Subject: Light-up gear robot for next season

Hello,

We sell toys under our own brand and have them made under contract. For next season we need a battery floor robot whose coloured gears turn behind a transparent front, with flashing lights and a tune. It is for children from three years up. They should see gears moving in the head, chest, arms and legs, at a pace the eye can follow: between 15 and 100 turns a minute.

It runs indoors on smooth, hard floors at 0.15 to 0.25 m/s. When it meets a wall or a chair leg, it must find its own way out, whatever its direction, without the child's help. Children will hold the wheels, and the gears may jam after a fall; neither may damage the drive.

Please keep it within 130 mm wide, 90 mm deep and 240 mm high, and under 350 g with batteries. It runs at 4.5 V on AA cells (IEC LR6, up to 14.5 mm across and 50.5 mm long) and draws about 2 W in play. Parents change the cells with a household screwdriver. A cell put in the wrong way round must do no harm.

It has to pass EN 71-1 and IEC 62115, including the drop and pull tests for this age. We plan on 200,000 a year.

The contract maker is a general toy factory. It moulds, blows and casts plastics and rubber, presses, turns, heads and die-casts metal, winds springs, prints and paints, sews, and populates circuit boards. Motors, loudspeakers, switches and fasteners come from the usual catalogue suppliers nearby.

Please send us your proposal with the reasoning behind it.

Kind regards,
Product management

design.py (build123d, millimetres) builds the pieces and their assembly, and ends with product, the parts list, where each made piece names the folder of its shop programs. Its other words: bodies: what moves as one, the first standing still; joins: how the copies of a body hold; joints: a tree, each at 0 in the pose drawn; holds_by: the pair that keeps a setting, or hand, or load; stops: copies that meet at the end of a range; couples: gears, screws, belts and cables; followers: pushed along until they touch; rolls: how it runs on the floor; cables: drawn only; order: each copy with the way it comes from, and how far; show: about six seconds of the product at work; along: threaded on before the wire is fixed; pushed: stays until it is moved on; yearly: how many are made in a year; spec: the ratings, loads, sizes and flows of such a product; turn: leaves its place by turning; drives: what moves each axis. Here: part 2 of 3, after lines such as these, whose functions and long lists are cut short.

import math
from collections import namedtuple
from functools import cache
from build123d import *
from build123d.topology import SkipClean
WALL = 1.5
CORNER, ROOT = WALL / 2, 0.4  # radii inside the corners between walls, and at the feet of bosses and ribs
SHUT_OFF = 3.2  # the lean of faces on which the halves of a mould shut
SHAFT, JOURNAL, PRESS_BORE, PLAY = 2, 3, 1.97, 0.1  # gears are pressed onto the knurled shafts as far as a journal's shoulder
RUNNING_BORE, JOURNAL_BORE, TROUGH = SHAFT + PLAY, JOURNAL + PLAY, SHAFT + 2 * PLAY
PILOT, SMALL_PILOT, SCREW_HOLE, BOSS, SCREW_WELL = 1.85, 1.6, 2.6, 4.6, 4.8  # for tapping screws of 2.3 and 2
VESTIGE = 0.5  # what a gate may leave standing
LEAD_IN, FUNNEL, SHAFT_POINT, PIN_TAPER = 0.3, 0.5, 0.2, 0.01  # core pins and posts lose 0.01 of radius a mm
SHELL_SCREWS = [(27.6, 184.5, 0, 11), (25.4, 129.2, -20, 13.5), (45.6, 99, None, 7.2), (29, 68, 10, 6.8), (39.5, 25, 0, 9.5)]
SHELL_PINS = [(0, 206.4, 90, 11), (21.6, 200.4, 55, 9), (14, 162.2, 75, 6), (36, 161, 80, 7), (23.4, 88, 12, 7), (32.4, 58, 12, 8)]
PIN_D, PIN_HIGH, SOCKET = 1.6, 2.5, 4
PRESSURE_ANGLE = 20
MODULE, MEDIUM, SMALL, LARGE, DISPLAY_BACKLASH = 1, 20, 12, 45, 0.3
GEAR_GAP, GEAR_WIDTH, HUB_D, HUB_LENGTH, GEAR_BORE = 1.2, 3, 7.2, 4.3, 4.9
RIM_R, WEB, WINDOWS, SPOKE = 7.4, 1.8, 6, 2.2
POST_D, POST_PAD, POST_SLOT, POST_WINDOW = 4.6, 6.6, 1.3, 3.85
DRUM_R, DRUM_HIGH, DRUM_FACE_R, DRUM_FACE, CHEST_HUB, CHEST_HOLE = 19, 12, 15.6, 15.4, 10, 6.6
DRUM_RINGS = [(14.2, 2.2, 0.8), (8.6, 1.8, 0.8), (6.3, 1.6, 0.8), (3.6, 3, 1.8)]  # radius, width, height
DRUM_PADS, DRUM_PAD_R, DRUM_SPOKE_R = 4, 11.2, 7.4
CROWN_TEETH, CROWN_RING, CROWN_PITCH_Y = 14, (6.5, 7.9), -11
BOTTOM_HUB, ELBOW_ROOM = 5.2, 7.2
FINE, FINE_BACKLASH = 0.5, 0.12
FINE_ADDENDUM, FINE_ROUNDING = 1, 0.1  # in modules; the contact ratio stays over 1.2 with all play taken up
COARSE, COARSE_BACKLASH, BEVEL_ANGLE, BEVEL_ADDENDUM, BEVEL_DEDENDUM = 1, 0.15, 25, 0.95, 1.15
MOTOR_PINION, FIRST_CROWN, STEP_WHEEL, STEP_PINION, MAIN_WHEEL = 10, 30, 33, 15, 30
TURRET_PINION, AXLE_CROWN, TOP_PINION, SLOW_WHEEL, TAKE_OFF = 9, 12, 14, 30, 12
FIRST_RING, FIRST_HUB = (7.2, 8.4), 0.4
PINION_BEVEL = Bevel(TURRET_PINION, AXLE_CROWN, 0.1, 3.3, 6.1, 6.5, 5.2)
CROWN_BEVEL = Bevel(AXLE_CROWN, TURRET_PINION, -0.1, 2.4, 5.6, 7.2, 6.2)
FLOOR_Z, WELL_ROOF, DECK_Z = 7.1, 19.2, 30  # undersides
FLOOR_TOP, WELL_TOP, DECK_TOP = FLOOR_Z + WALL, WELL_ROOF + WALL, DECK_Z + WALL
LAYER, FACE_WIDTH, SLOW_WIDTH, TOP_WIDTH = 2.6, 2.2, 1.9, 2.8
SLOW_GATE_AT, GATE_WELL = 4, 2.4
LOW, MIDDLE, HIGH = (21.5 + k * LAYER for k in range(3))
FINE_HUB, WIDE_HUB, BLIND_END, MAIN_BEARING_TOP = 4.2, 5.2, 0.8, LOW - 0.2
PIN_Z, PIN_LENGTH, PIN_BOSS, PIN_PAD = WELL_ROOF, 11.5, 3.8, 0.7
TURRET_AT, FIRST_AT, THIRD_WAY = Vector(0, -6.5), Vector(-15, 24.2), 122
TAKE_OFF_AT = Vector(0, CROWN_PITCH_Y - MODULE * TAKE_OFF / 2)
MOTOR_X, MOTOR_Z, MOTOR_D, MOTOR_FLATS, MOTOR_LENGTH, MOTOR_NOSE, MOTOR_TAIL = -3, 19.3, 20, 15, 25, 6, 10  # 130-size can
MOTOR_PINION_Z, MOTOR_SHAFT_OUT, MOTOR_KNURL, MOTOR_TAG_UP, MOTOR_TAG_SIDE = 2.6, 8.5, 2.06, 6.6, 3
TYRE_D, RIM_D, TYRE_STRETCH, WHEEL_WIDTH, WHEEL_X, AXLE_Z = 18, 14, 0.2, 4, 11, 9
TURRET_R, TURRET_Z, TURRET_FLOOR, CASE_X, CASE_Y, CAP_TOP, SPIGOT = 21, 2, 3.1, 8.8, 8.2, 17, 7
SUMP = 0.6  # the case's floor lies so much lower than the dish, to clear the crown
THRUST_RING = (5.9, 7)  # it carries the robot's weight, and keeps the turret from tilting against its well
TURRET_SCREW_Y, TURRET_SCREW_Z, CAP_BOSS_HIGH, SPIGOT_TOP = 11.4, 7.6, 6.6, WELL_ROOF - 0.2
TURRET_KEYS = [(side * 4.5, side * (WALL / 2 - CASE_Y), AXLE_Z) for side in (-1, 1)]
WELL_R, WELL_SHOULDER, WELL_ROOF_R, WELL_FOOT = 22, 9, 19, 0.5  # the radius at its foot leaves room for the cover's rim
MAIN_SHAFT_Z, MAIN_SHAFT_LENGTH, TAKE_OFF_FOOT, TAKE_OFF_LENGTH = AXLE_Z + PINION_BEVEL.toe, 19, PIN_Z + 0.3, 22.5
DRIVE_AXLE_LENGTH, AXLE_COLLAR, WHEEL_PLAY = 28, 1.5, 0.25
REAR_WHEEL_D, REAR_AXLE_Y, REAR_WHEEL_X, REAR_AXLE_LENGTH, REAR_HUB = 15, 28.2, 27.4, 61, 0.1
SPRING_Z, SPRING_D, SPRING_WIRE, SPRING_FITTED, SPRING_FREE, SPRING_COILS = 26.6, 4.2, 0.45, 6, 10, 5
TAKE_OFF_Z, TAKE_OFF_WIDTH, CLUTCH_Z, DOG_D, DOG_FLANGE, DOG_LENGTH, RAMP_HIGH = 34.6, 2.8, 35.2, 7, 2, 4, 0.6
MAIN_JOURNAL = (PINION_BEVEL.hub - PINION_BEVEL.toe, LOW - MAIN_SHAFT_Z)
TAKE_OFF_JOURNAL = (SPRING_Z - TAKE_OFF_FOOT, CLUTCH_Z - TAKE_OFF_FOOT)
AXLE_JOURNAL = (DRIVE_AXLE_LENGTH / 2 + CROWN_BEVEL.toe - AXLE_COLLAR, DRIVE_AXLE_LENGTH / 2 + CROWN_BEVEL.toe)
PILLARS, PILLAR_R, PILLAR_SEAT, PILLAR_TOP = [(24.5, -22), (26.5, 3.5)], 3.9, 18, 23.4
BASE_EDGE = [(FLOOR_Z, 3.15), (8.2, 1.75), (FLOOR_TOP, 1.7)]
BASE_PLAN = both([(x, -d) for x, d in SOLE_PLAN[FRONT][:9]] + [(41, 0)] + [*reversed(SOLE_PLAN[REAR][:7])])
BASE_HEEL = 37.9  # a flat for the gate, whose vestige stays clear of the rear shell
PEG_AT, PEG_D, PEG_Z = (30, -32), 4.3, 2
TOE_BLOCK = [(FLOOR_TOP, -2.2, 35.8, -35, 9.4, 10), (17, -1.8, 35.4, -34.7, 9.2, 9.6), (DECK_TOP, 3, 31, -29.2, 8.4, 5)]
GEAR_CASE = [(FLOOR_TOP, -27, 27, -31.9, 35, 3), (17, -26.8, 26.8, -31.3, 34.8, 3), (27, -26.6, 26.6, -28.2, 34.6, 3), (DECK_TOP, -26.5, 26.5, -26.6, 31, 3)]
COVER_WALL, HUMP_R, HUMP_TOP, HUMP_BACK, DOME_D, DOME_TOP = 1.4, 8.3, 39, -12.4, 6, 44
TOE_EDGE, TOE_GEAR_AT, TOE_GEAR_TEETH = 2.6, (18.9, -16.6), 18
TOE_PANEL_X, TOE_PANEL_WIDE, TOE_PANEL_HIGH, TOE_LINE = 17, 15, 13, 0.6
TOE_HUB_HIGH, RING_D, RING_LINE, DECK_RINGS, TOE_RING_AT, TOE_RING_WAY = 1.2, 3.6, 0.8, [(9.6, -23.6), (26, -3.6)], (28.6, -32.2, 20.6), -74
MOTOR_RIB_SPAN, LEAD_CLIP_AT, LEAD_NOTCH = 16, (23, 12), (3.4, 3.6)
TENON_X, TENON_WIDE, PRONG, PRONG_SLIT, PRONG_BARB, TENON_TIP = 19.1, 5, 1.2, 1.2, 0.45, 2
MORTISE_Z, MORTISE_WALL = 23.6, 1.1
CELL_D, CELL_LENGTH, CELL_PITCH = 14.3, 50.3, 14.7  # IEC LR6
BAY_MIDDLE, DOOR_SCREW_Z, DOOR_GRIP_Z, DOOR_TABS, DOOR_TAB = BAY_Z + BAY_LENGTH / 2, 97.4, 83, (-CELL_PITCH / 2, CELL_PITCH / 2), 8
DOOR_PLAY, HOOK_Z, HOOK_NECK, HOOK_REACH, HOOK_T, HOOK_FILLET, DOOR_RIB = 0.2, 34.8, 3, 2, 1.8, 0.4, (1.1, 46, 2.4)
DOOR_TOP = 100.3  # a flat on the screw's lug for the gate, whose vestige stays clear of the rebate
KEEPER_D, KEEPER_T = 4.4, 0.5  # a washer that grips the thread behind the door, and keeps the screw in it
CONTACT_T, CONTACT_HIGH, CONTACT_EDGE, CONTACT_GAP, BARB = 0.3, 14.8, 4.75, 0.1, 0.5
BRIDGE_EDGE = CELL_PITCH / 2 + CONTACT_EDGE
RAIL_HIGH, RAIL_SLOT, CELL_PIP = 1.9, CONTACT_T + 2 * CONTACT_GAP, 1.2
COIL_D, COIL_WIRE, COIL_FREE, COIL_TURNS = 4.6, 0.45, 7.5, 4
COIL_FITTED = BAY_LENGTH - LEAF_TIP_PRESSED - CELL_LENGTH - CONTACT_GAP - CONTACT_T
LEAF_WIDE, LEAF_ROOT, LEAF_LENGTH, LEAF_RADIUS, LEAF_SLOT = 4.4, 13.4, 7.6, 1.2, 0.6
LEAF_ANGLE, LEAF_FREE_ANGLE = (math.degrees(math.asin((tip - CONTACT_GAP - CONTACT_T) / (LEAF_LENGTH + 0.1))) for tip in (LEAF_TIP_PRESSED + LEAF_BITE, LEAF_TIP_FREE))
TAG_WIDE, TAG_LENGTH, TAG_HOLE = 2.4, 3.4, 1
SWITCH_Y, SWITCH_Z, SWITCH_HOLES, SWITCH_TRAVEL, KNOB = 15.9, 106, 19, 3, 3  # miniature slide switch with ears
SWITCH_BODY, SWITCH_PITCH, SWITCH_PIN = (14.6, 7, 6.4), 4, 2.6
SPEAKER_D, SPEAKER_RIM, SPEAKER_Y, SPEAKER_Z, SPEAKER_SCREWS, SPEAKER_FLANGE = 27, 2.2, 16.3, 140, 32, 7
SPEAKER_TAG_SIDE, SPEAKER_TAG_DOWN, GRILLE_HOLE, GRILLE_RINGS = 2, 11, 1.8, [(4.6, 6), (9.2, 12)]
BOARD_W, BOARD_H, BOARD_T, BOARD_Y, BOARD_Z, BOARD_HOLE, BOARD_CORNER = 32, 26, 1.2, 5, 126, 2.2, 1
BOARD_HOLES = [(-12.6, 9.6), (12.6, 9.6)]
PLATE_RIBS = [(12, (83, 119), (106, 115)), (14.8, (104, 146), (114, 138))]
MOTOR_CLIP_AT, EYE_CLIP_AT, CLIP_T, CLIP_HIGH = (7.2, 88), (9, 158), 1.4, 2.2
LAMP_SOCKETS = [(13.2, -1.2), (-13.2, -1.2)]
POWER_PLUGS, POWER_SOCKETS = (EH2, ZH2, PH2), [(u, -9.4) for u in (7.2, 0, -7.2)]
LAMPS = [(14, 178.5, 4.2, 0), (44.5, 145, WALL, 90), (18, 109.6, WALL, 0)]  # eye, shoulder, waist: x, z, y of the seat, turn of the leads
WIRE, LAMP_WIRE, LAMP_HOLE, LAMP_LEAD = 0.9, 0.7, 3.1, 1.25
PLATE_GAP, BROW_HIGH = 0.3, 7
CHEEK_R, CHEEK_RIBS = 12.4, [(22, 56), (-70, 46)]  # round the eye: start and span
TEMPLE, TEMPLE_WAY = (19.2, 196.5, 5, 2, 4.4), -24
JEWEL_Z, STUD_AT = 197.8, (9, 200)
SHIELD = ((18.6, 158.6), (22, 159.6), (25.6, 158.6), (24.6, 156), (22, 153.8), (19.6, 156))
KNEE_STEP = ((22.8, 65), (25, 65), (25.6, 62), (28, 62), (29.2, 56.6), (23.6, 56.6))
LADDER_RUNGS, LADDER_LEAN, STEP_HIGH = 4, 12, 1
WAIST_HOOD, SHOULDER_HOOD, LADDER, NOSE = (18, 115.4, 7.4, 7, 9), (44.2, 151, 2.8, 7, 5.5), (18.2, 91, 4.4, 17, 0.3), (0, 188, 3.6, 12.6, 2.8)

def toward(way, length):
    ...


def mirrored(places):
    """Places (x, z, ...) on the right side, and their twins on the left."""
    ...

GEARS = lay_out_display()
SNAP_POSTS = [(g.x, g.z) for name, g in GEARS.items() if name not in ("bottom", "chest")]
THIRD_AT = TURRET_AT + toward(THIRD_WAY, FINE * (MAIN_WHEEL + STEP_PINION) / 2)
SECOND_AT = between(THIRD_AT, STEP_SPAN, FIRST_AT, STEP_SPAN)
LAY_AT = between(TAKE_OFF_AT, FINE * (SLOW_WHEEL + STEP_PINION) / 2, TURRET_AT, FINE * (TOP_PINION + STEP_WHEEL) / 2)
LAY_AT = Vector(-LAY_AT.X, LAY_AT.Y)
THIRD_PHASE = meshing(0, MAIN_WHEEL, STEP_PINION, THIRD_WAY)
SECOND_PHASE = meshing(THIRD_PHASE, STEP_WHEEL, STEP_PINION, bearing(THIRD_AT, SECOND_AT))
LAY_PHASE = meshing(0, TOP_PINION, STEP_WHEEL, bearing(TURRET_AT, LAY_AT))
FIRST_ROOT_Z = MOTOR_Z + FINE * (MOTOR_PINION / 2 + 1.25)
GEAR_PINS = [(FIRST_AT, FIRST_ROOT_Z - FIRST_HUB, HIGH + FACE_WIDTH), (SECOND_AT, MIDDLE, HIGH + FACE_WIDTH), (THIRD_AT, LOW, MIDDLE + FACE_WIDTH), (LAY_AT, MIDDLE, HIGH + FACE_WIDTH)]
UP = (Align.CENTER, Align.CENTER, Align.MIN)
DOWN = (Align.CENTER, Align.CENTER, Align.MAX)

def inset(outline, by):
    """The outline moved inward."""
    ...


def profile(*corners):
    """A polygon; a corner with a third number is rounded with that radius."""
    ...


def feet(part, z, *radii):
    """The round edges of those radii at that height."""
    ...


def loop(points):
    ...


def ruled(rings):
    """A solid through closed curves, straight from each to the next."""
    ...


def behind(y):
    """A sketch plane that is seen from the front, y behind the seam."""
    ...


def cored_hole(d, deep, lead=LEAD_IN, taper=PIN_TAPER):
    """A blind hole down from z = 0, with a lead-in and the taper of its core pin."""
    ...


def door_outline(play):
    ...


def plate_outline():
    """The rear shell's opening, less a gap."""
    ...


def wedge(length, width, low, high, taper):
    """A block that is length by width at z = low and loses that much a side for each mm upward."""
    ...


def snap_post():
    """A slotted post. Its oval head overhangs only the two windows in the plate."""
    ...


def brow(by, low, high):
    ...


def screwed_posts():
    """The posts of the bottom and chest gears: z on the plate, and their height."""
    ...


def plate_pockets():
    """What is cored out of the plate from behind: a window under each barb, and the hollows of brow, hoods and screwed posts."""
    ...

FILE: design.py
def make_gear_plate():
    eye = GEARS["right eye"]
    with BuildPart() as relief:
        # Cheek ribs round the eye
        with BuildSketch():
            for start, span in CHEEK_RIBS:
                SlotArc(Edge.make_circle(CHEEK_R, Plane((eye.x, eye.z, 0)), start, start + span), 1.4)
        extrude(amount=3, dir=(0, 0, 1))
        x, z, wide, high, deep = TEMPLE
        with BuildSketch():
            with Locations((x, z)):
                RectangleRounded(wide, high, 0.4, rotation=TEMPLE_WAY)
        extrude(amount=deep, taper=2)
        # Lamp hoods
        x, z, wide, high, deep = WAIST_HOOD
        for level, by in ((0, 0), (deep, 0.45)):
            with BuildSketch(Plane.XY.offset(level)):
                with Locations((x, z)):
                    RectangleRounded(wide - 2 * by, high - 2 * by, 2.6 - by)
        loft(ruled=True)
        fillet(relief.faces().sort_by(Axis.Z)[-1].edges(), 1.6)
        x, z, wide, high, deep = SHOULDER_HOOD
        with BuildSketch():
            with Locations((x, z)):
                SlotOverall(high, wide, rotation=108)
        extrude(amount=deep, taper=3)
        # Ladder on the hip, shield on the shoulder and step at the knee
        x, z, wide, high, deep = LADDER
        with BuildSketch():
            with Locations(Pos(x, z) * Rot(0, 0, LADDER_LEAN)):
                Rectangle(wide, high)
                with GridLocations(0, (high - 1) / LADDER_RUNGS, 1, LADDER_RUNGS):
                    Rectangle(wide - 2, (high - 1) / LADDER_RUNGS - 1, mode=Mode.SUBTRACT)
        extrude(amount=deep)
        with BuildSketch():
            for outline in (SHIELD, KNEE_STEP):
                Polygon(*reversed(outline), align=None)
        extrude(amount=STEP_HIGH)
    with BuildPart() as plate:
        with BuildSketch():
            add(plate_outline())
        extrude(amount=-WALL)
        add([relief.part, relief.part.mirror(Plane.YZ)])
        # Brow with its jewel, and the nose
        add(brow(0, 0, BROW_HIGH))
        with BuildSketch(Plane.XY.offset(BROW_HIGH)):
            with Locations((0, JEWEL_Z)):
                RegularPolygon(3, 6, rotation=30)
            with Locations(mirrored([STUD_AT])):
                RegularPolygon(2, 4)
        extrude(amount=0.8, taper=30)
        with BuildSketch():
            x, z, wide, high, deep = NOSE
            with Locations((x, z)):
                Rectangle(wide, high)
        extrude(amount=deep, taper=8)
        # Posts and locating pins
        add([Pos(place) * snap_post() for place in SNAP_POSTS])
        for z, high in screwed_posts():
            with Locations((0, z)):
                Cylinder(POST_PAD / 2, GEAR_GAP - 0.2, align=UP)
                Cone(POST_D / 2 + PIN_TAPER * high, POST_D / 2, high, align=UP)
            with Locations((0, z, high)):
                add(cored_hole(PILOT, 6), mode=Mode.SUBTRACT)
        with Locations([pin[:2] for pin in mirrored(SHELL_PINS)]):
            Cone(PIN_D / 2, PIN_D / 2 - 0.15, PIN_HIGH, align=UP)
        # Ribs, seats of the board and the eye lamps, and clips for the leads
        board_screws = [(u, BOARD_Z + v) for u, v in BOARD_HOLES]
        with Locations(board_screws):
            Cone(2.1, 2.2, BOARD_Y, align=DOWN)
        for x, foot, crest in mirrored(PLATE_RIBS):
            for level, (low, high), thick in ((-WALL, foot, 1.25), (-BOARD_Y, crest, 1.1)):
                with BuildSketch(Plane.XY.offset(level)):
                    with Locations((x, (low + high) / 2)):
                        Rectangle(thick, high - low)
            loft(ruled=True)
        for x, z, lead in [(*MOTOR_CLIP_AT, WIRE), *mirrored([(*EYE_CLIP_AT, LAMP_WIRE)])]:
            with Locations((x, z, -WALL)), GridLocations(2 * lead + CLIP_T + 0.05, 0, 2, 1):
                Box(CLIP_T, 3, CLIP_HIGH, align=DOWN)
        with Locations([lamp[:2] for lamp in mirrored(LAMPS[:1])]):
            Cylinder(2.7, LAMPS[0][2], align=DOWN)
        add(plate_pockets(), mode=Mode.SUBTRACT)
        for d, places in ((SMALL_PILOT, board_screws), (SCREW_HOLE, mirrored(SHELL_SCREWS)), (LAMP_HOLE, mirrored(LAMPS))):
            with Locations([place[:2] for place in places]):
                Cylinder(d / 2, 40, mode=Mode.SUBTRACT)
    return plate.part


# ---------------------------------------------------------------- gears
def involute(angle):
    return math.tan(angle) - angle


def spur(teeth, module, backlash, addendum=0.9, rounding=0.18):
    """The outline of a spur gear with rounded tips; a tooth lies on +x."""
    pitch, angle = module * teeth / 2, math.radians(PRESSURE_ANGLE)
    base, root, tip = pitch * math.cos(angle), pitch - 1.25 * module, pitch + addendum * module
    half = lambda r: math.degrees((math.pi * module - backlash) / (4 * pitch) + involute(angle) - involute(math.acos(min(base / r, 1))))
    foot, shoulder, edges = max(base, root), tip - rounding * module, []
    for k in range(teeth):
        flank = lambda r, way, k=k: toward(360 * k / teeth + way * half(r), r)
        edges += [Edge.make_three_point_arc(*(flank(r, way) for r in (foot, (foot + shoulder) / 2, shoulder))) for way in (-1, 1)]
        edges.append(Edge.make_three_point_arc(flank(shoulder, -1), flank(tip, 0), flank(shoulder, 1)))
        if foot - root > 0.25 * module:
            edges += [Edge.make_line(flank(root, way), flank(foot, way)) for way in (-1, 1)]
        low = root if foot - root > 0.25 * module else foot
        edges.append(Edge.make_three_point_arc(flank(low, 1), toward(360 * (k + 0.5) / teeth, root - 0.05 * module), flank(low, -1, k + 1)))
    return Face(Wire(edges))


def crown_teeth(teeth, mate, module, backlash, ring):
    """Face teeth that stand on z = 0 and run with a spur pinion; their flanks open out with the radius. One lies on +x."""
    pitch, angle, sections = module * teeth / 2, math.radians(PRESSURE_ANGLE), []
    for r, spread in zip(ring, (-0.1, 0.04)):
        lean = math.acos(min(math.cos(angle) * pitch / r, 0.985))
        rolls = module * mate / 2 * r / pitch
        thick = math.pi * module * r / pitch - 2 * rolls * (math.pi / (2 * mate) + involute(angle) - involute(lean))
        half = (thick - backlash) / 2 - (rolls - module * mate / 2) * math.tan(lean)
        high = min(0.85 * module, (half - 0.2 * module) / math.tan(lean))
        root = min(half + 1.25 * module * math.tan(lean), 0.42 * math.pi * module * r / pitch)
        tip, top = half - high * math.tan(lean), 1.25 * module + high
        sections.append(Wire.make_polygon([(r + spread * module, -root, 0), (r + spread * module, root, 0), (r, tip, top), (r, -tip, top)]))
    tooth = Solid.make_loft(sections, ruled=True)
    return [Rot(0, 0, 360 * k / teeth) * tooth for k in range(teeth)]


def bevel_section(gear, distance):
    """The outline of a straight bevel gear, square to its axis at that distance from the apex; a tooth lies on +x."""
    cone, angle = math.atan2(gear.teeth, gear.mate), math.radians(BEVEL_ANGLE)
    # The teeth are involutes on the back cone
    pitch, slant = COARSE * gear.teeth / 2 / math.cos(cone), COARSE * math.hypot(gear.teeth, gear.mate) / 2
    base, root, tip = pitch * math.cos(angle), pitch + COARSE * (gear.shift - BEVEL_DEDENDUM), pitch + COARSE * (gear.shift + BEVEL_ADDENDUM)
    thick = COARSE * (math.pi / 2 + 2 * gear.shift * math.tan(angle)) - COARSE_BACKLASH / 2
    half = lambda r: math.degrees(thick / (2 * pitch) + involute(angle) - involute(math.acos(min(base / r, 1)))) / math.cos(cone)
    radius = lambda r: distance * math.tan(cone + math.atan((r - pitch) / slant))
    foot, edges = max(base, root + 0.25 * COARSE), []
    for k in range(gear.teeth):
        flank = lambda r, way, k=k: toward(360 * k / gear.teeth + way * half(r), radius(r))
        edges += [Edge.make_three_point_arc(*(flank(r, way) for r in (foot, pitch, tip))) for way in (-1, 1)]
        edges.append(Edge.make_line(flank(tip, -1), flank(tip, 1)))
        edges.append(Edge.make_three_point_arc(flank(foot, 1), toward(360 * (k + 0.5) / gear.teeth, radius(root)), flank(foot, -1, k + 1)))
    return Face(Wire(edges))


def bevel_gear(gear):
    """Its back lies on z = 0, with the hub below and the apex above."""
    length, hub = gear.back - gear.toe, gear.hub - gear.back
    with BuildPart() as wheel:
        for z in (0, length):
            with BuildSketch(Plane.XY.offset(z)):
                add(bevel_section(gear, gear.back - z))
        loft(ruled=True)
        Cylinder(gear.radius, length, align=UP, mode=Mode.INTERSECT)
        Cylinder(WIDE_HUB / 2, hub, align=DOWN)
        add(bore(PRESS_BORE, -hub, length), mode=Mode.SUBTRACT)
    return wheel.part


def bore(d, low, high, taper=0):
    """A through hole with a lead-in at both ends; with a taper it opens downward."""
    lead, wide = min(LEAD_IN, (high - low) / 8), d / 2 + taper * (high - low)
    with BuildPart() as hole:
        with BuildSketch(Plane.XZ):
            Polygon((0, low), (wide + lead, low), (wide, low + lead), (d / 2, high - lead), (d / 2 + lead, high), (0, high), align=None)
        revolve(axis=Axis.Z)
    return hole.part


def post_bore():
    """The bore of a snapped gear: a lead-in at the back, and a sharp edge in front for the barbs."""
    return cored_hole(GEAR_BORE + 2 * PIN_TAPER * HUB_LENGTH, HUB_LENGTH).mirror(Plane.XY)


def make_medium_gear():
    with BuildPart() as gear:
        with BuildSketch():
            add(spur(MEDIUM, MODULE, DISPLAY_BACKLASH))
        extrude(amount=GEAR_WIDTH)
        with Locations((0, 0, WEB)):
            Cylinder(RIM_R, GEAR_WIDTH, align=UP, mode=Mode.SUBTRACT)
        Cylinder(HUB_D / 2, HUB_LENGTH, align=UP)
        with BuildSketch() as windows:
            Circle(RIM_R - 0.3)
            Circle(HUB_D / 2 + 0.3, mode=Mode.SUBTRACT)
            with PolarLocations(0, WINDOWS // 2, angular_range=180):
                Rectangle(2 * RIM_R, SPOKE, mode=Mode.SUBTRACT)
            fillet(windows.vertices(), 0.4)
        extrude(amount=WEB, mode=Mode.SUBTRACT)
        add(post_bore(), mode=Mode.SUBTRACT)
    return gear.part


def make_small_gear():
    with BuildPart() as gear:
        with BuildSketch():
            add(spur(SMALL, MODULE, DISPLAY_BACKLASH, 0.75))
        extrude(amount=GEAR_WIDTH)
        Cylinder(HUB_D / 2, HUB_LENGTH, align=UP)
        add(post_bore(), mode=Mode.SUBTRACT)
    return gear.part


@cache
def drum_hollow():
    with BuildPart() as hollow:
        with BuildSketch(Plane.XZ):
            add(profile((HUB_D / 2 + 0.1, 0), (DRUM_R - WALL, 0), (DRUM_R - WALL - 0.4, DRUM_HIGH - 0.7, WALL), (DRUM_FACE_R - 0.7, DRUM_FACE - WALL, WALL),
                        (CHEST_HOLE / 2 + WALL, DRUM_FACE - WALL, CORNER), (CHEST_HOLE / 2 + WALL - 0.1, CHEST_HUB - 1), (HUB_D / 2 + 0.2, CHEST_HUB - 2.4, WALL)))
        revolve(axis=Axis.Z)
    return hollow.part


def make_chest_gear():
    with BuildPart() as gear:
        with BuildSketch():
            add(spur(LARGE, MODULE, DISPLAY_BACKLASH))
        extrude(amount=GEAR_WIDTH)
        # Drum with a stepped shoulder and rings on its face
        with BuildSketch(Plane.XZ):
            Polygon((0, 0), (DRUM_R, 0), (DRUM_R - 0.4, DRUM_HIGH), (DRUM_R - 1.2, DRUM_HIGH + 0.6), (DRUM_R - 1.8, DRUM_HIGH + 2),
                    (DRUM_R - 2.5, DRUM_HIGH + 2.2), (DRUM_FACE_R, DRUM_FACE), (0, DRUM_FACE), align=None)
            for radius, wide, high in DRUM_RINGS:
                with Locations((radius, DRUM_FACE)):
                    Trapezoid(wide, high, 68, align=(Align.CENTER, Align.MIN))
        revolve(axis=Axis.Z)
        # Ribbed pads, and spokes between them
        with BuildSketch(Plane.XY.offset(DRUM_FACE)):
            with PolarLocations(DRUM_PAD_R, DRUM_PADS):
                Trapezoid(7, 4.8, 75, rotation=90)
                with GridLocations(0, 2, 1, 2), Locations((0.2, 0)):
                    Rectangle(2.6, 1, mode=Mode.SUBTRACT)
            with PolarLocations(DRUM_SPOKE_R, DRUM_PADS, 180 / DRUM_PADS):
                Rectangle(1.8, 1.2)
        extrude(amount=0.6)
        add(drum_hollow(), mode=Mode.SUBTRACT)
        with Locations((0, 0, CHEST_HUB)):
            Cone(CHEST_HOLE / 2 - 0.1, CHEST_HOLE / 2 + 0.1, 10, align=UP, mode=Mode.SUBTRACT)
        add(bore(GEAR_BORE, 0, CHEST_HUB, PIN_TAPER), mode=Mode.SUBTRACT)
    return gear.part


def make_bottom_gear():
    root = -CROWN_PITCH_Y - GEAR_GAP - 1.25 * MODULE
    with BuildPart() as gear:
        with BuildSketch():
            add(spur(MEDIUM, MODULE, DISPLAY_BACKLASH))
        extrude(amount=GEAR_WIDTH)
        Cone(CROWN_RING[1] + 0.4, CROWN_RING[1] + 0.25, root, align=UP)
        with Locations((0, 0, WEB)):
            Cone(CROWN_RING[0] - 0.3, CROWN_RING[0] - 0.15, root - WEB, align=UP, mode=Mode.SUBTRACT)
        Cone(HUB_D / 2 + 0.1, HUB_D / 2, BOTTOM_HUB, align=UP)
        with Locations((0, 0, root)):
            add(crown_teeth(CROWN_TEETH, TAKE_OFF, MODULE, DISPLAY_BACKLASH, CROWN_RING))
        add(bore(GEAR_BORE, 0, BOTTOM_HUB, PIN_TAPER), mode=Mode.SUBTRACT)
    return gear.part


def fine_wheel(teeth, width):
    with BuildPart() as wheel:
        with BuildSketch():
            add(spur(teeth, FINE, FINE_BACKLASH, FINE_ADDENDUM, FINE_ROUNDING))
        extrude(amount=width)
    return wheel.part


def make_motor_pinion():
    """Its closed end lies on z = 0; the motor's shaft bottoms in it."""
    deep = MOTOR_SHAFT_OUT - MOTOR_PINION_Z
    with BuildPart() as gear:
        with BuildSketch():
            add(spur(MOTOR_PINION, FINE, FINE_BACKLASH))
        extrude(amount=BLIND_END + deep)
        with Locations((0, 0, BLIND_END + deep)):
            add(cored_hole(PRESS_BORE, deep, taper=0), mode=Mode.SUBTRACT)
    return gear.part


def make_top_pinion():
    with BuildPart() as gear:
        add(fine_wheel(TOP_PINION, TOP_WIDTH))
        add(bore(PRESS_BORE, 0, TOP_WIDTH), mode=Mode.SUBTRACT)
    return gear.part


def make_turret_pinion():
    return bevel_gear(PINION_BEVEL)


def make_step_gear():
    with BuildPart() as gear:
        add(fine_wheel(STEP_WHEEL, FACE_WIDTH))
        add(fine_wheel(STEP_PINION, FACE_WIDTH + LAYER))
        add(bore(RUNNING_BORE, 0, FACE_WIDTH + LAYER), mode=Mode.SUBTRACT)
    return gear.part


def make_first_crown():
    """Its teeth stand on z = 0 and its pinion points down; it is fitted upside down."""
    back = FIRST_ROOT_Z - HIGH - FACE_WIDTH
    with BuildPart() as gear:
        Cylinder(FIRST_RING[1] + 0.1, 1, align=DOWN)
        add(crown_teeth(FIRST_CROWN, MOTOR_PINION, FINE, FINE_BACKLASH, FIRST_RING))
        Cylinder(FINE_HUB / 2, FIRST_HUB, align=UP)
        with Locations((0, 0, back)):
            add(fine_wheel(STEP_PINION, -back - 0.5))
        add(bore(RUNNING_BORE, back, FIRST_HUB), mode=Mode.SUBTRACT)
    return gear.part


def make_axle_crown():
    return bevel_gear(CROWN_BEVEL)


def make_main_gear():
    """Its hub is the stop of the top pinion."""
    with BuildPart() as gear:
        add(fine_wheel(MAIN_WHEEL, FACE_WIDTH))
        Cylinder(FINE_HUB / 2, HIGH - LOW, align=UP)
        add(bore(PRESS_BORE, 0, HIGH - LOW), mode=Mode.SUBTRACT)
    return gear.part


def make_slow_gear():
    """Its back runs close over the main gear, so the gate lies in a well."""
    with BuildPart() as gear:
        add(fine_wheel(SLOW_WHEEL, SLOW_WIDTH))
        Cylinder(FINE_HUB / 2, SPRING_Z - MIDDLE, align=UP)
        with Locations((SLOW_GATE_AT, 0)):
            Cone(GATE_WELL / 2, GATE_WELL / 2 - LEAD_IN, VESTIGE, align=UP, mode=Mode.SUBTRACT)
        add(bore(PRESS_BORE, 0, SPRING_Z - MIDDLE), mode=Mode.SUBTRACT)
    return gear.part


def clutch_ramps(inner, outer):
    """Six teeth with flanks of 45 degrees, standing on z = 0."""
    with BuildPart() as ramp:
        with BuildSketch(Plane.YZ.offset(inner)):
            Trapezoid(0.5 + 2 * RAMP_HIGH, RAMP_HIGH, 45, align=(Align.CENTER, Align.MIN))
        extrude(amount=outer - inner)
    return [Rot(0, 0, 60 * k) * ramp.part for k in range(6)]


def make_take_off_gear():
    """Loose on its shaft: the spring lifts its ramps into the clutch dog."""
    floor, hub = CLUTCH_Z - TAKE_OFF_Z, SPRING_Z + SPRING_FITTED - TAKE_OFF_Z
    with BuildPart() as gear:
        with BuildSketch():
            add(spur(TAKE_OFF, MODULE, DISPLAY_BACKLASH, 0.75))
        extrude(amount=TAKE_OFF_WIDTH)
        Cylinder(4.5, 0.8, align=DOWN)
        Cylinder(WIDE_HUB / 2, -hub, align=DOWN)
        with Locations((0, 0, floor)):
            Cylinder(DOG_D / 2 + 0.2, TAKE_OFF_WIDTH, align=UP, mode=Mode.SUBTRACT)
            add(clutch_ramps(2.2, DOG_D / 2 + 0.4))
        add(bore(JOURNAL_BORE, hub, floor), mode=Mode.SUBTRACT)
    return gear.part


def make_clutch_dog():
    with BuildPart() as dog:
        Cylinder(DOG_D / 2, DOG_FLANGE, align=UP)
        Cylinder(1.9, DOG_LENGTH, align=UP)
        add(clutch_ramps(2, DOG_D / 2 + 0.4), mode=Mode.SUBTRACT)
        add(bore(PRESS_BORE, 0, DOG_LENGTH), mode=Mode.SUBTRACT)
    return dog.part


def coil(d, wire, fitted):
    with BuildPart() as spring:
        Cylinder(d / 2, fitted, align=UP)
        Hole(d / 2 - wire)
    return spring.part


def make_clutch_spring():
    return coil(SPRING_D, SPRING_WIRE, SPRING_FITTED)


def shaft(length, journal=None):
    with BuildPart() as rod:
        Cylinder(SHAFT / 2, length, align=UP)
        chamfer(rod.edges().filter_by(GeomType.CIRCLE), SHAFT_POINT)
        if journal:
            low, high = journal
            with Locations((0, 0, low)):
                Cylinder(JOURNAL / 2, high - low, align=UP)
    return rod.part


def make_gear_pin():
    return shaft(PIN_LENGTH)


def make_main_shaft():
    return shaft(MAIN_SHAFT_LENGTH, MAIN_JOURNAL)


def make_take_off_shaft():
    return shaft(TAKE_OFF_LENGTH, TAKE_OFF_JOURNAL)


def make_drive_axle():
    return shaft(DRIVE_AXLE_LENGTH, AXLE_JOURNAL)


def make_rear_axle():
    return shaft(REAR_AXLE_LENGTH)


# ---------------------------------------------------------------- turret and wheels
def axle_seat():
    return Solid.make_cylinder(RUNNING_BORE / 2, 2 * CASE_X + 1, Plane((-CASE_X - 0.5, 0, AXLE_Z), z_dir=(1, 0, 0)))


def turret_screws(z):
    return [(0, side * TURRET_SCREW_Y, z) for side in (-1, 1)]


def turret_wells():
    with BuildPart() as wells:
        with Locations(turret_screws(TURRET_Z)):
            Cone(SCREW_WELL / 2 + 0.1, SCREW_WELL / 2, TURRET_SCREW_Z - TURRET_Z, align=UP)
    return wells.solids()


def turret_sump():
    with BuildPart() as sump:
        with BuildSketch(Plane.XY.offset(AXLE_Z)):
            RectangleRounded(2 * (CASE_X - WALL), 2 * (CASE_Y - WALL), 0.8)
        extrude(amount=TURRET_FLOOR - SUMP - AXLE_Z, taper=0.6)
        fillet(sump.edges().group_by(Axis.Z)[0], ROOT)
    return sump.part


def make_turret():
    """The dish and lower half of the axle's case. It unscrews from below and frees the axle with its wheels."""
    with BuildPart() as turret:
        with BuildSketch(Plane.XZ):
            add(profile((0, TURRET_Z), (TURRET_R - 0.8, TURRET_Z), (TURRET_R, TURRET_Z + 0.8), (TURRET_R - 0.1, 7), (TURRET_R - 1.3, 7),
                        (TURRET_R - 1.4, TURRET_FLOOR, CORNER), (0, TURRET_FLOOR)))
        revolve(axis=Axis.Z)
        with BuildSketch(Plane.XY.offset(AXLE_Z)):
            RectangleRounded(2 * CASE_X, 2 * CASE_Y, 2)
            with Locations(turret_screws(0)):
                Circle(SCREW_WELL / 2 + 1.3)
        extrude(amount=TURRET_FLOOR - AXLE_Z, taper=-0.6)
        with BuildSketch(Plane.XY.offset(TURRET_Z)):
            RectangleRounded(2 * CASE_X, 2 * CASE_Y, 2)
        extrude(amount=-SUMP, taper=45)
        add([turret_sump(), axle_seat(), *turret_wells()], mode=Mode.SUBTRACT)
        with BuildSketch(Plane.XY.offset(TURRET_Z)):
            with GridLocations(2 * WHEEL_X + WHEEL_WIDTH, 0, 2, 1):
                RectangleRounded(WHEEL_WIDTH + 1.2, TYRE_D - 2.6, 0.8)
        extrude(amount=TURRET_FLOOR - TURRET_Z, mode=Mode.SUBTRACT)
        with Locations(turret_screws(AXLE_Z)):
            Hole(SCREW_HOLE / 2)
        with Locations(TURRET_KEYS):
            Box(3, WALL - 0.2, 1, align=UP)
    return turret.part


@cache
def cap_hollow():
    with BuildPart() as hollow:
        with BuildSketch(Plane.XY.offset(AXLE_Z)):
            RectangleRounded(2 * (CASE_X - WALL), 2 * (CASE_Y - WALL), 0.8)
        extrude(amount=CAP_TOP - 1.4 - AXLE_Z, taper=0.6)
    return hollow.part


def cap_notches():
    with BuildPart() as notches:
        with Locations(TURRET_KEYS):
            Box(3.2, WALL + 1, 1.1, align=UP)
    return notches.solids()


def cap_pilots():
    return [Pos(place) * cored_hole(PILOT, CAP_BOSS_HIGH - 1.2).mirror(Plane.XY) for place in turret_screws(AXLE_Z)]

def make_turret_cap():
    inner, outer = THRUST_RING
    with BuildPart() as cap:
        with BuildSketch(Plane.XY.offset(AXLE_Z)):
            RectangleRounded(2 * CASE_X, 2 * CASE_Y, 2)
        extrude(amount=CAP_TOP - AXLE_Z, taper=1)
        # Ears with the screw bosses, each tied to the case by a web
        with BuildSketch(Plane.XY.offset(AXLE_Z)):
            SlotOverall(2 * TURRET_SCREW_Y + 5.4, 5.4, rotation=90)
        extrude(amount=WALL)
        with Locations(turret_screws(AXLE_Z)):
            Cone(BOSS / 2 + 0.1, BOSS / 2, CAP_BOSS_HIGH, align=UP)
        add(wedge(1.3, 2 * TURRET_SCREW_Y, AXLE_Z, AXLE_Z + CAP_BOSS_HIGH - 1, 2 * PIN_TAPER))
        # Spigot and thrust ring
        with BuildSketch(Plane.XZ):
            Polygon((0, CAP_TOP), (SPIGOT / 2, CAP_TOP), (SPIGOT / 2, SPIGOT_TOP - LEAD_IN), (SPIGOT / 2 - LEAD_IN, SPIGOT_TOP), (0, SPIGOT_TOP), align=None)
            Polygon((inner - 0.1, CAP_TOP), (outer + 0.1, CAP_TOP), (outer, WELL_ROOF), (inner, WELL_ROOF), align=None)
        revolve(axis=Axis.Z)
        add([cap_hollow(), axle_seat(), *cap_notches(), *cap_pilots()], mode=Mode.SUBTRACT)
        add(bore(JOURNAL_BORE, CAP_TOP - 1.4, SPIGOT_TOP), mode=Mode.SUBTRACT)
    return cap.part


def dished_wheel(rim, hub_from, axle_end, lean=0.1):
    """A wheel on z = 0 whose rim has that outline (radius, z), cored from its outer face with that lean. The axle bottoms in its hub."""
    inner = rim[-1][0] - 1.4
    with BuildPart() as wheel:
        with BuildSketch(Plane.XZ):
            Polygon((0, hub_from), (2.3, hub_from), (2.4, 0), *rim, (inner, WHEEL_WIDTH), (inner - lean, WALL), (2.4, WALL), (2.3, WHEEL_WIDTH), (0, WHEEL_WIDTH), align=None)
        revolve(axis=Axis.Z)
        with Locations((0, 0, hub_from)):
            add(cored_hole(PRESS_BORE, axle_end - hub_from, taper=0).mirror(Plane.XY), mode=Mode.SUBTRACT)
    return wheel.part


TYRE_SEAT = [(RIM_D / 2, 0), (RIM_D / 2, 1.2), (RIM_D / 2 + 0.5, 1.7), (RIM_D / 2 + 0.5, 2.3), (RIM_D / 2, 2.8), (RIM_D / 2, WHEEL_WIDTH)]


def make_drive_wheel():
    return dished_wheel(TYRE_SEAT, CASE_X + WHEEL_PLAY - WHEEL_X, DRIVE_AXLE_LENGTH / 2 - WHEEL_X)


def make_tyre():
    with BuildPart() as tyre:
        with BuildSketch(Plane.XZ) as section:
            Polygon((TYRE_D / 2, 0), (TYRE_D / 2, WHEEL_WIDTH), *((r - TYRE_STRETCH, z) for r, z in reversed(TYRE_SEAT)), align=None)
            fillet(section.vertices().group_by(Axis.X)[-1], 0.8)
        revolve(axis=Axis.Z)
    return tyre.part


def make_rear_wheel():
    r = REAR_WHEEL_D / 2
    return dished_wheel([(r - 0.5, 0), (r, 0.5), (r, WHEEL_WIDTH - 0.5), (r - 0.3, WHEEL_WIDTH)], -REAR_HUB, REAR_AXLE_LENGTH / 2 - REAR_WHEEL_X, 0.6)


# ---------------------------------------------------------------- base and foot cover
@cache
def base_hollows():
    """What is sunk into the base from below: the turret's well with its collar and the pads under the pins, and the screw wells."""
    with BuildPart() as hollows:
        with BuildSketch(Plane.XZ.shift_origin((0, 0, 0)).offset(-TURRET_AT.Y)):
            collar = SPIGOT / 2 + 0.12
            add(profile((0, TURRET_Z), (WELL_R, TURRET_Z), (WELL_R - 0.1, WELL_SHOULDER), (WELL_ROOF_R, WELL_ROOF, CORNER), (collar + WALL, WELL_ROOF, ROOT),
                        (collar + WALL - 0.1, CAP_TOP + 0.3), (collar + LEAD_IN, CAP_TOP + 0.3), (collar, CAP_TOP + 0.6), (collar, WELL_ROOF, LEAD_IN), (0, WELL_ROOF)))
        revolve(axis=Axis(TURRET_AT, (0, 0, 1)))
        with Locations([(at.X, at.Y, WELL_ROOF) for at in (THIRD_AT, LAY_AT, TAKE_OFF_AT)]):
            Cone(PIN_BOSS / 2 - 0.3, PIN_BOSS / 2 + 0.1, PIN_PAD, align=DOWN, mode=Mode.SUBTRACT)
        with Locations([(x, y, FLOOR_Z) for x, y in mirrored(PILLARS)]):
            Cone(SCREW_WELL / 2 + 0.2, SCREW_WELL / 2, PILLAR_SEAT - WALL - FLOOR_Z, align=UP)
    return hollows.solids()


def axle_trough():
    r = TROUGH / 2
    with BuildPart() as trough:
        with BuildSketch(Plane.YZ):
            with Locations((REAR_AXLE_Y, REAR_WHEEL_D / 2)):
                Circle(r)
                Polygon((-r, 0), (r, 0), (r + 0.15, MOTOR_Z - 7), (-r - 0.15, MOTOR_Z - 7), align=None)
        extrude(amount=REAR_WHEEL_X, both=True)
    return trough.part


def make_base():
    can_end = MOTOR_X + MOTOR_LENGTH
    with BuildPart() as base:
        add(ruled([loop([(x, y, z) for x, y in inset(BASE_PLAN, by)]) for z, by in BASE_EDGE]))
        split(bisect_by=behind(BASE_HEEL))
        # Skirt and well of the turret, and the toe pegs
        with BuildSketch(Plane.XZ.offset(-TURRET_AT.Y)):
            add(profile((0, TURRET_Z), (WELL_R + 1.2, TURRET_Z), (WELL_R + WALL, FLOOR_Z + 0.5), (WELL_R + 1.4, WELL_SHOULDER + 0.3),
                        (WELL_ROOF_R + 1.1, WELL_TOP, CORNER + WALL), (0, WELL_TOP)))
        revolve(axis=Axis(TURRET_AT, (0, 0, 1)))
        fillet(feet(base, FLOOR_Z, WELL_R + WALL), CORNER)
        fillet(feet(base, FLOOR_TOP, WELL_R + WALL), WELL_FOOT)
        with BuildPart() as pegs:
            with Locations([(x, y, PEG_Z) for x, y in mirrored([PEG_AT])]):
                Cone(PEG_D / 2 - 0.1, PEG_D / 2 + 0.1, FLOOR_Z - PEG_Z + 0.5, align=UP)
            fillet(pegs.edges().group_by(Axis.Z)[0], 0.8)
        # Pillars for the cover, and bosses of the gear pins
        with Locations([(x, y, FLOOR_TOP) for x, y in mirrored(PILLARS)]):
            Cone(PILLAR_R, PILLAR_R - 0.25, PILLAR_TOP - FLOOR_TOP, align=UP)
        for at, top in [(at, low - 0.1) for at, low, _ in GEAR_PINS] + [(TAKE_OFF_AT, MIDDLE - 0.1)]:
            with Locations((at.X, at.Y, FLOOR_TOP)):
                Cone(PIN_BOSS / 2 + 0.15, PIN_BOSS / 2, top - FLOOR_TOP, align=UP)
        fillet([edge for edge in feet(base, FLOOR_TOP, PILLAR_R, PIN_BOSS / 2 + 0.15) if edge.is_closed] + feet(base, FLOOR_Z, PEG_D / 2 + 0.1), ROOT)
        # Clip that holds the motor's leads under the cover's notch
        with Locations((*LEAD_CLIP_AT, FLOOR_TOP)), GridLocations(0, 2 * WIRE + CLIP_T + 0.05, 1, 2):
            Box(3, CLIP_T, CLIP_HIGH, align=UP)
        # Cheeks that cradle the motor
        with BuildSketch(Plane.XY.offset(MOTOR_Z)):
            with Locations((MOTOR_X + MOTOR_LENGTH / 2, FIRST_AT.Y)):
                RectangleRounded(MOTOR_LENGTH + 2.7, MOTOR_FLATS + 2.6, 1)
                Rectangle(MOTOR_LENGTH + 0.35, MOTOR_FLATS + 0.3, mode=Mode.SUBTRACT)
                Rectangle(MOTOR_LENGTH - 6, MOTOR_FLATS + 4, mode=Mode.SUBTRACT)
        extrude(amount=FLOOR_TOP - MOTOR_Z, taper=-0.6)
        for x, d in ((MOTOR_X, MOTOR_NOSE), (can_end, MOTOR_TAIL)):
            with Locations(Plane((x, FIRST_AT.Y, MOTOR_Z), z_dir=(1, 0, 0))):
                Cylinder(d / 2, 4, mode=Mode.SUBTRACT)
        # Trough of the rear axle, and slots of its wheels with room for the gate on each hub's cap
        with BuildSketch(Plane.YZ):
            with Locations((REAR_AXLE_Y, REAR_WHEEL_D / 2)):
                Circle(TROUGH / 2 + 1.3)
            split(bisect_by=Plane.XZ.offset(-REAR_WHEEL_D / 2))
        extrude(amount=REAR_WHEEL_X - REAR_HUB - WHEEL_PLAY, both=True)
        fillet(base.edges(Select.NEW).filter_by(Axis.X).filter_by_position(Axis.Z, TURRET_Z, FLOOR_Z + 0.01), CORNER)
        add(axle_trough(), mode=Mode.SUBTRACT)
        with BuildSketch(Plane.XY.offset(FLOOR_TOP)):
            with Locations(mirrored([(REAR_WHEEL_X + (WHEEL_WIDTH + VESTIGE) / 2, REAR_AXLE_Y)])):
                RectangleRounded(WHEEL_WIDTH + VESTIGE + 0.7, REAR_WHEEL_D + 0.8, 0.5)
        extrude(amount=-WALL, mode=Mode.SUBTRACT)
        add(base_hollows(), mode=Mode.SUBTRACT)
        with Locations([(x, y, PILLAR_TOP) for x, y in mirrored(PILLARS)]):
            add(cored_hole(BOSS + 0.3, PILLAR_TOP - PILLAR_SEAT, FUNNEL), mode=Mode.SUBTRACT)
            Cylinder(SCREW_HOLE / 2, PILLAR_TOP - FLOOR_TOP, align=DOWN, mode=Mode.SUBTRACT)
        # The gear pins are pressed to the bottom of their holes; the take-off shaft runs in its own
        for at, low, d in [(at, low, PRESS_BORE) for at, low, _ in GEAR_PINS] + [(TAKE_OFF_AT, MIDDLE, RUNNING_BORE)]:
            with Locations((at.X, at.Y, low - 0.1)):
                add(cored_hole(d, low - 0.1 - PIN_Z, taper=0), mode=Mode.SUBTRACT)
        # Bearing of the main shaft, with a thrust boss for the main gear
        with Locations((TURRET_AT.X, TURRET_AT.Y, WELL_TOP)):
            Cylinder(WIDE_HUB / 2, MAIN_BEARING_TOP - WELL_TOP, align=UP)
        with Locations(TURRET_AT):
            add(bore(JOURNAL_BORE, WELL_ROOF, MAIN_BEARING_TOP), mode=Mode.SUBTRACT)
    return base.part


def cover_block(rows, sink):
    with BuildPart() as block:
        for z, left, right, front, back, corner in rows:
            top = z == DECK_TOP and bool(sink)
            with BuildSketch(Plane.XY.offset(DECK_Z if top else z)):
                with Locations(((left + right) / 2, (front + back) / 2)):
                    RectangleRounded(right - left - 2 * sink, back - front - 2 * (sink - 0.45 * top), corner - sink)
        loft(ruled=True)
        if rows is TOE_BLOCK:
            fillet(block.faces().sort_by(Axis.Z)[-1].edges(), TOE_EDGE - sink)
        elif sink:
            fillet(block.faces().sort_by(Axis.Z)[-1].edges(), CORNER)
    return block.part


def cover_body(sink):
    """Both feet and the gear case between them; with a sink, the room under them."""
    foot = cover_block(TOE_BLOCK, sink)
    with BuildPart() as body:
        add([foot, foot.mirror(Plane.YZ), cover_block(GEAR_CASE, sink)])
    return body.part


def mortises():
    """The slots for the gear plate's tenons, each with a funnel."""
    with BuildPart() as slots:
        for x in (-TENON_X, TENON_X):
            for z, play in ((MORTISE_Z, PLAY), (DECK_TOP - FUNNEL, PLAY + 0.14), (DECK_TOP, PLAY + 2 * FUNNEL)):
                with BuildSketch(Plane.XY.offset(z)):
                    with Locations((x, WALL / 2)):
                        Rectangle(TENON_WIDE + play, WALL + play)
            loft(ruled=True)
    return slots.solids()


@cache
def cover_room():
    wide, high = LEAD_NOTCH
    with BuildPart() as room:
        add(cover_body(COVER_WALL))
        # Notch in the rim, which comes down over the motor's leads
        with Locations((GEAR_CASE[0][2], LEAD_CLIP_AT[1])):
            add(wedge(4 * COVER_WALL, wide, FLOOR_TOP, FLOOR_TOP + high, 0.1))
        # Screw bosses, bosses of the gear pins, walls of the mortises, and ribs that hold the motor down
        with Locations([(x, y, PILLAR_SEAT) for x, y in mirrored(PILLARS)]):
            Cone(BOSS / 2, BOSS / 2 + 0.12, DECK_Z - PILLAR_SEAT, align=UP, mode=Mode.SUBTRACT)
            add(cored_hole(PILOT, DECK_Z - 2 - PILLAR_SEAT).mirror(Plane.XY))
        for at, _, top in GEAR_PINS:
            low = top + 0.2
            with Locations((at.X, at.Y, low)):
                Cone(FINE_HUB / 2, FINE_HUB / 2 + 0.1, DECK_Z - low, align=UP, mode=Mode.SUBTRACT)
                add(cored_hole(RUNNING_BORE, PIN_Z + PIN_LENGTH + PLAY - low, FUNNEL, 0).mirror(Plane.XY))
        with Locations((-TENON_X, WALL / 2), (TENON_X, WALL / 2)):
            add(wedge(TENON_WIDE + PLAY + 2 * MORTISE_WALL, WALL + PLAY + 2 * MORTISE_WALL, MORTISE_Z, DECK_Z, -PIN_TAPER), mode=Mode.SUBTRACT)
        with Locations((MOTOR_X + MOTOR_LENGTH / 2, FIRST_AT.Y, MOTOR_Z + MOTOR_D / 2)), GridLocations(MOTOR_RIB_SPAN, 0, 2, 1):
            Box(1.2, 6, 1, align=UP, mode=Mode.SUBTRACT)
        # Room of the take-off gear, and the top bearing of its shaft
        end = TAKE_OFF_FOOT + TAKE_OFF_LENGTH + 0.3
        with BuildSketch(Plane.XZ.offset(-TAKE_OFF_AT.Y)):
            add(profile((0, DECK_Z), (HUMP_R - 1, DECK_Z), (HUMP_R - 1.12, HUMP_TOP - 1.2, 0.6), (2.1, HUMP_TOP - 1.2), (2.05, HUMP_TOP + 1),
                        (RUNNING_BORE / 2 + FUNNEL, HUMP_TOP + 1), (RUNNING_BORE / 2, HUMP_TOP + 1 + FUNNEL), (RUNNING_BORE / 2, end), (0, end)))
        revolve(axis=Axis(TAKE_OFF_AT, (0, 0, 1)))
    return room.part


def hump_window():
    """The plane at which the hump is open toward the bottom gear; it faces the toes."""
    return Plane((0, HUMP_BACK, HUMP_TOP), z_dir=Vector(0, -1, 0).rotate(Axis.X, SHUT_OFF))


def make_foot_cover():
    (low, *_, toe_low, _, _), (high, *_, toe_high, _, _) = TOE_BLOCK[1:]
    toe = Plane((0, toe_low, low), x_dir=(1, 0, 0), z_dir=(0, low - high, toe_high - toe_low))
    with BuildPart() as hump:
        with BuildSketch(Plane.XZ.offset(-TAKE_OFF_AT.Y)):
            add(profile((0, DECK_Z), (HUMP_R + 0.1, DECK_Z), (HUMP_R + 0.7, DECK_TOP), (HUMP_R + 0.12, DECK_TOP, 0.5), (HUMP_R, HUMP_TOP, 2),
                        (DOME_D / 2 + 0.1, HUMP_TOP, CORNER), (DOME_D / 2, DOME_TOP, 2.4), (0, DOME_TOP)))
        revolve(axis=Axis(TAKE_OFF_AT, (0, 0, 1)))
        split(bisect_by=hump_window())
    # A ring is engraved on the outer corner of each toe
    corner = Plane(TOE_RING_AT, z_dir=toward(TOE_RING_WAY, 1) + Vector(0, 0, 0.36))
    with BuildPart() as ring:
        with BuildSketch(corner):
            Circle(RING_D / 2)
            Circle(RING_D / 2 - TOE_LINE, mode=Mode.SUBTRACT)
        extrude(amount=2, both=True)
        add(cover_block(TOE_BLOCK, 0).translate(corner.z_dir * -0.2), mode=Mode.SUBTRACT)
    with BuildPart() as cover:
        add(cover_body(0))
        add([ring.part, ring.part.mirror(Plane.YZ)], mode=Mode.SUBTRACT)
        add(hump.part)
        # A gear and two rings in relief on each foot
        for x, y in mirrored([TOE_GEAR_AT]):
            with BuildSketch(Plane.XY.offset(DECK_TOP)):
                with Locations((x, y)):
                    add(spur(TOE_GEAR_TEETH, MODULE, 0))
                    Circle(5.8, mode=Mode.SUBTRACT)
            extrude(amount=0.5)
        for places, d, line, relief in (([TOE_GEAR_AT], 7.6, 1.8, TOE_HUB_HIGH), (DECK_RINGS, RING_D, RING_LINE, 0.5)):
            with BuildSketch(Plane.XY.offset(DECK_TOP)):
                with Locations(mirrored(places)):
                    Circle(d / 2)
                    Circle(d / 2 - line, mode=Mode.SUBTRACT)
            extrude(amount=relief)
        # Panel lines on the toes
        with BuildSketch(toe):
            for side in (-1, 1):
                with Locations((side * TOE_PANEL_X, TOE_PANEL_HIGH / 2 + 0.6)):
                    with GridLocations(TOE_PANEL_WIDE, 0, 2, 1):
                        Rectangle(TOE_LINE, TOE_PANEL_HIGH)
                    with Locations((0, 0), (0, TOE_LINE + 0.1 - TOE_PANEL_HIGH / 2)):
                        Rectangle(TOE_PANEL_WIDE, TOE_LINE)
        extrude(amount=-0.2, mode=Mode.SUBTRACT)
        add([cover_room(), *mortises()], mode=Mode.SUBTRACT)
        with Locations((TURRET_AT.X, TURRET_AT.Y, DECK_Z)):
            add(cored_hole(RUNNING_BORE, WALL, FUNNEL, 0).mirror(Plane.XY), mode=Mode.SUBTRACT)
    return cover.part


# ---------------------------------------------------------------- battery door, contacts and board
def make_battery_door():
    """Built with z toward the viewer, from its outer face."""
    with BuildPart() as door:
        with BuildSketch():
            add(door_outline(DOOR_PLAY))
            split(bisect_by=Plane.XZ.offset(-DOOR_TOP))
        extrude(amount=WALL)
        face, back, toe = WALL + PLAY, WALL + PLAY + HOOK_T, HOOK_Z - HOOK_REACH
        for x in DOOR_TABS:
            with BuildSketch(Plane.YZ.offset(x)) as hook:
                Polygon((HOOK_Z, 0), (HOOK_Z + HOOK_NECK, 0), (HOOK_Z + HOOK_NECK, WALL), (HOOK_Z + 0.8, back), (toe + 0.8, back), (toe, back - 0.8), (toe, face), (HOOK_Z, face), align=None)
                fillet(hook.vertices().sort_by_distance((HOOK_Z, face))[0], HOOK_FILLET)
            extrude(amount=DOOR_TAB / 2, both=True)
        thick, long, high = DOOR_RIB
        with Locations([(x, BAY_MIDDLE, WALL) for x in DOOR_TABS]):
            add(wedge(thick, long, 0, high, PIN_TAPER))
        with Locations((0, DOOR_SCREW_Z, WALL)):
            Hole(SCREW_HOLE / 2)
        with Locations((0, DOOR_GRIP_Z)), GridLocations(0, 2.2, 1, 3):
            Box(14, 1, 0.3, align=UP, mode=Mode.SUBTRACT)
    return door.part


def contact_outline(half, tag):
    """The flat outline of a contact, with a barb on each edge."""
    right = [(half - 0.6, 0), (half, 1), (half, 8.5), (half + BARB, 10), (half + BARB, 11), (half, 11), (half, CONTACT_HIGH)]
    if tag:
        right = [(TAG_WIDE / 2, -TAG_LENGTH), (TAG_WIDE / 2, 0)] + right
    return right + [(-x, y) for x, y in reversed(right)]


def contact(half, leaf, tag):
    """A plate that is barbed into the bay's rails. leaf: where a leaf is lanced for a plus pip, if anywhere."""
    turn = math.radians(LEAF_ANGLE)
    with BuildPart() as plate:
        with BuildSketch():
            Polygon(*contact_outline(half, tag), align=None)
            if leaf is not None:
                with Locations((leaf, LEAF_ROOT)):
                    Rectangle(LEAF_WIDE + 2 * LEAF_SLOT, LEAF_LENGTH + LEAF_RADIUS * turn + LEAF_SLOT, align=(Align.CENTER, Align.MAX), mode=Mode.SUBTRACT)
            if tag:
                with Locations((0, 1 - TAG_LENGTH)):
                    Circle(TAG_HOLE / 2, mode=Mode.SUBTRACT)
        extrude(amount=CONTACT_T)
        if leaf is not None:
            with BuildSketch(Plane.YZ.offset(leaf)):
                with BuildLine():
                    bend = JernArc((LEAF_ROOT, CONTACT_T / 2), (-1, 0), LEAF_RADIUS + CONTACT_T / 2, -LEAF_ANGLE)
                    PolarLine(bend @ 1, LEAF_LENGTH, direction=bend % 1)
                trace(line_width=CONTACT_T)
            extrude(amount=LEAF_WIDE / 2, both=True)
    return plate.part


def make_minus_contact():
    return contact(CONTACT_EDGE, None, True)


def make_plus_contact():
    return contact(CONTACT_EDGE, 0, True)


def make_lower_bridge():
    return contact(BRIDGE_EDGE, CELL_PITCH / 2, False)


def make_upper_bridge():
    return contact(BRIDGE_EDGE, -CELL_PITCH / 2, False)


def make_cell_spring():
    return coil(COIL_D, COIL_WIRE, COIL_FITTED)


def make_board():
    with BuildPart() as board:
        with BuildSketch():
            RectangleRounded(BOARD_W, BOARD_H, BOARD_CORNER)
            with Locations(BOARD_HOLES):
                Circle(BOARD_HOLE / 2, mode=Mode.SUBTRACT)
        extrude(amount=BOARD_T)
    return board.part


# ---------------------------------------------------------------- bought parts
def make_screw(d, length, flange=0):
    head = 1.9 * d
    with BuildPart() as screw:
        with BuildSketch(Plane.XZ):
            Polygon((0, -length), (0.1 * d, -length), (d / 2, 0.8 * d - length), (d / 2, 0), (head / 2, 0), (head / 2, 0.48 * d), (0.63 * d, 0.83 * d), (0, 0.83 * d), align=None)
        revolve(axis=Axis.Z)
        if flange:
            Cylinder(flange / 2, 0.5, align=UP)
        with Locations((0, 0, 0.83 * d)), PolarLocations(0, 2, angular_range=180):
            Box(d, 0.22 * d, 0.35 * d, align=DOWN, mode=Mode.SUBTRACT)
    return screw.part


def make_keeper():
    with BuildPart() as washer:
        Cylinder(KEEPER_D / 2, KEEPER_T, align=UP)
        Hole(PILOT / 2)
    return washer.part


def make_motor():
    with BuildPart() as can:
        with BuildSketch():
            Circle(MOTOR_D / 2)
            Rectangle(MOTOR_D, MOTOR_FLATS, mode=Mode.INTERSECT)
        extrude(amount=-MOTOR_LENGTH)
        Cylinder(MOTOR_NOSE / 2, 1.6, align=UP)
        with Locations((0, 0, -MOTOR_LENGTH)):
            Cylinder(MOTOR_TAIL / 2, 2, align=DOWN)
            with Locations((MOTOR_TAG_UP, -MOTOR_TAG_SIDE), (MOTOR_TAG_UP, MOTOR_TAG_SIDE)):
                Box(0.4, 1.6, 2, align=DOWN)
        Cylinder(SHAFT / 2 + 0.03, 60, mode=Mode.SUBTRACT)
    return can.part


def make_motor_shaft():
    with BuildPart() as rotor:
        with Locations((0, 0, MOTOR_SHAFT_OUT)):
            Cylinder(SHAFT / 2, MOTOR_SHAFT_OUT + MOTOR_LENGTH + 2, align=DOWN)
        # Straight knurl under the pinion
        with BuildSketch(Plane.XY.offset(MOTOR_PINION_Z)):
            with PolarLocations(MOTOR_KNURL / 2 - 0.15, 12):
                RegularPolygon(0.15, 4)
        extrude(amount=MOTOR_SHAFT_OUT - MOTOR_PINION_Z - 0.5)
    return rotor.part


def make_cell():
    with BuildPart() as cell:
        Cylinder(CELL_D / 2, CELL_LENGTH - CELL_PIP, align=UP)
        chamfer(cell.edges().filter_by(GeomType.CIRCLE), 0.4)
        Cylinder(2.55, CELL_LENGTH, align=UP)
    return cell.part


def make_lamp():
    with BuildPart() as lamp:
        Cylinder(1.5, 5.16, align=UP)
        fillet(lamp.edges().sort_by(Axis.Z)[-1], 1.4)
        Cylinder(1.9, 1, align=UP)
        with GridLocations(2 * LAMP_LEAD, 0, 2, 1):
            Box(0.5, 0.5, 4, align=DOWN)
    return lamp.part


def make_speaker():
    with BuildPart() as speaker:
        with BuildSketch(Plane.XZ):
            r = SPEAKER_D / 2
            Polygon((0, -2.8), (6.5, -2.8), (6.5, -0.8), (9, 0), (r, 0), (r, SPEAKER_RIM), (r - 1.5, SPEAKER_RIM), (4, 1), (0, 1.6), align=None)
        revolve(axis=Axis.Z)
        with Locations((0, -SPEAKER_TAG_DOWN)), GridLocations(2 * SPEAKER_TAG_SIDE, 0, 2, 1):
            Box(2, 2.4, 0.6, align=DOWN)
    return speaker.part


def make_switch():
    with BuildPart() as switch:
        long, wide, deep = SWITCH_BODY
        Box(SWITCH_HOLES + 4, wide, 0.4, align=DOWN)
        Box(long, wide, deep, align=DOWN)
        with Locations((0, 0, -deep)), GridLocations(SWITCH_PITCH, 0, 3, 1):
            Box(0.5, 1.4, SWITCH_PIN, align=DOWN)
        Box(KNOB + SWITCH_TRAVEL, KNOB + 0.1, 3, align=DOWN, mode=Mode.SUBTRACT)
        with GridLocations(SWITCH_HOLES, 0, 2, 1):
            Hole(1.1)
    return switch.part


def make_switch_knob():
    with BuildPart() as knob:
        with Locations((0, 0, -3)):
            Box(KNOB, KNOB, 11, align=UP)
    return knob.part


def make_socket(kind):
    with BuildPart() as socket:
        Box(kind.length, kind.width, kind.high, align=UP)
        with Locations((0, 0, 1.5)):
            Box(kind.length - 1, kind.width - 1, kind.high, align=UP, mode=Mode.SUBTRACT)
            with Locations((0, kind.width / 2)):
                Box(1.2, 1.2, kind.high, align=UP, mode=Mode.SUBTRACT)
    return socket.part


def make_plug(kind):
    with BuildPart() as plug:
        with Locations((0, 0, 1.5)):
            Box(kind.length - 0.96, kind.width - 1, kind.high - 1.5, align=UP)
            with Locations((0, kind.width / 2 - 0.5)):
                Box(1, 1, kind.high - 1.5, align=UP)
        with Locations((0, 0, kind.high)):
            Box(kind.length, kind.width, kind.mated - kind.high, align=UP)
    return plug.part


# ---------------------------------------------------------------- places
TO_FRONT, TO_BACK, UPWARD, DOWNWARD, TO_RIGHT, TO_LEFT = [0, -1, 0], [0, 1, 0], [0, 0, 1], [0, 0, -1], [1, 0, 0], [-1, 0, 0]
BOARD_PLANE = Plane((0, BOARD_Y, BOARD_Z), x_dir=TO_LEFT, z_dir=TO_BACK)
MOTOR_PLANE = Plane((MOTOR_X, FIRST_AT.Y, MOTOR_Z), x_dir=UPWARD, z_dir=TO_LEFT)
SWITCH_PLANE = Plane((0, SWITCH_Y, SWITCH_Z), x_dir=TO_RIGHT, z_dir=TO_BACK)
CELL_PLACES = [(-CELL_PITCH, 1), (0, -1), (CELL_PITCH, 1)]  # x, and the way of the plus pole
STEP_GEARS = [(SECOND_AT, HIGH, SECOND_PHASE), (THIRD_AT, MIDDLE, THIRD_PHASE), (LAY_AT, HIGH, LAY_PHASE)]
POWER_SEATS = [BOARD_PLANE.location * Pos(u, v, BOARD_T) for u, v in POWER_SOCKETS]
LAMP_SEATS = [BOARD_PLANE.location * Pos(u, v, BOARD_T) * Rot(0, 0, math.copysign(90, u)) for u, v in LAMP_SOCKETS]


def pointing(way, x, y, z):
    """A piece at that place with its z that way."""
    return Plane((x, y, z), x_dir=UPWARD if way[0] else TO_RIGHT, z_dir=way).location


def upright(at, z, phase=0):
    return Pos(at.X, at.Y, z) * Rot(0, 0, phase)


def on_axle(side, x, y=TURRET_AT.Y, z=AXLE_Z):
    return pointing([side, 0, 0], side * x, y, z)


def on_rear_axle(side, x):
    return on_axle(side, x, REAR_AXLE_Y, REAR_WHEEL_D / 2)
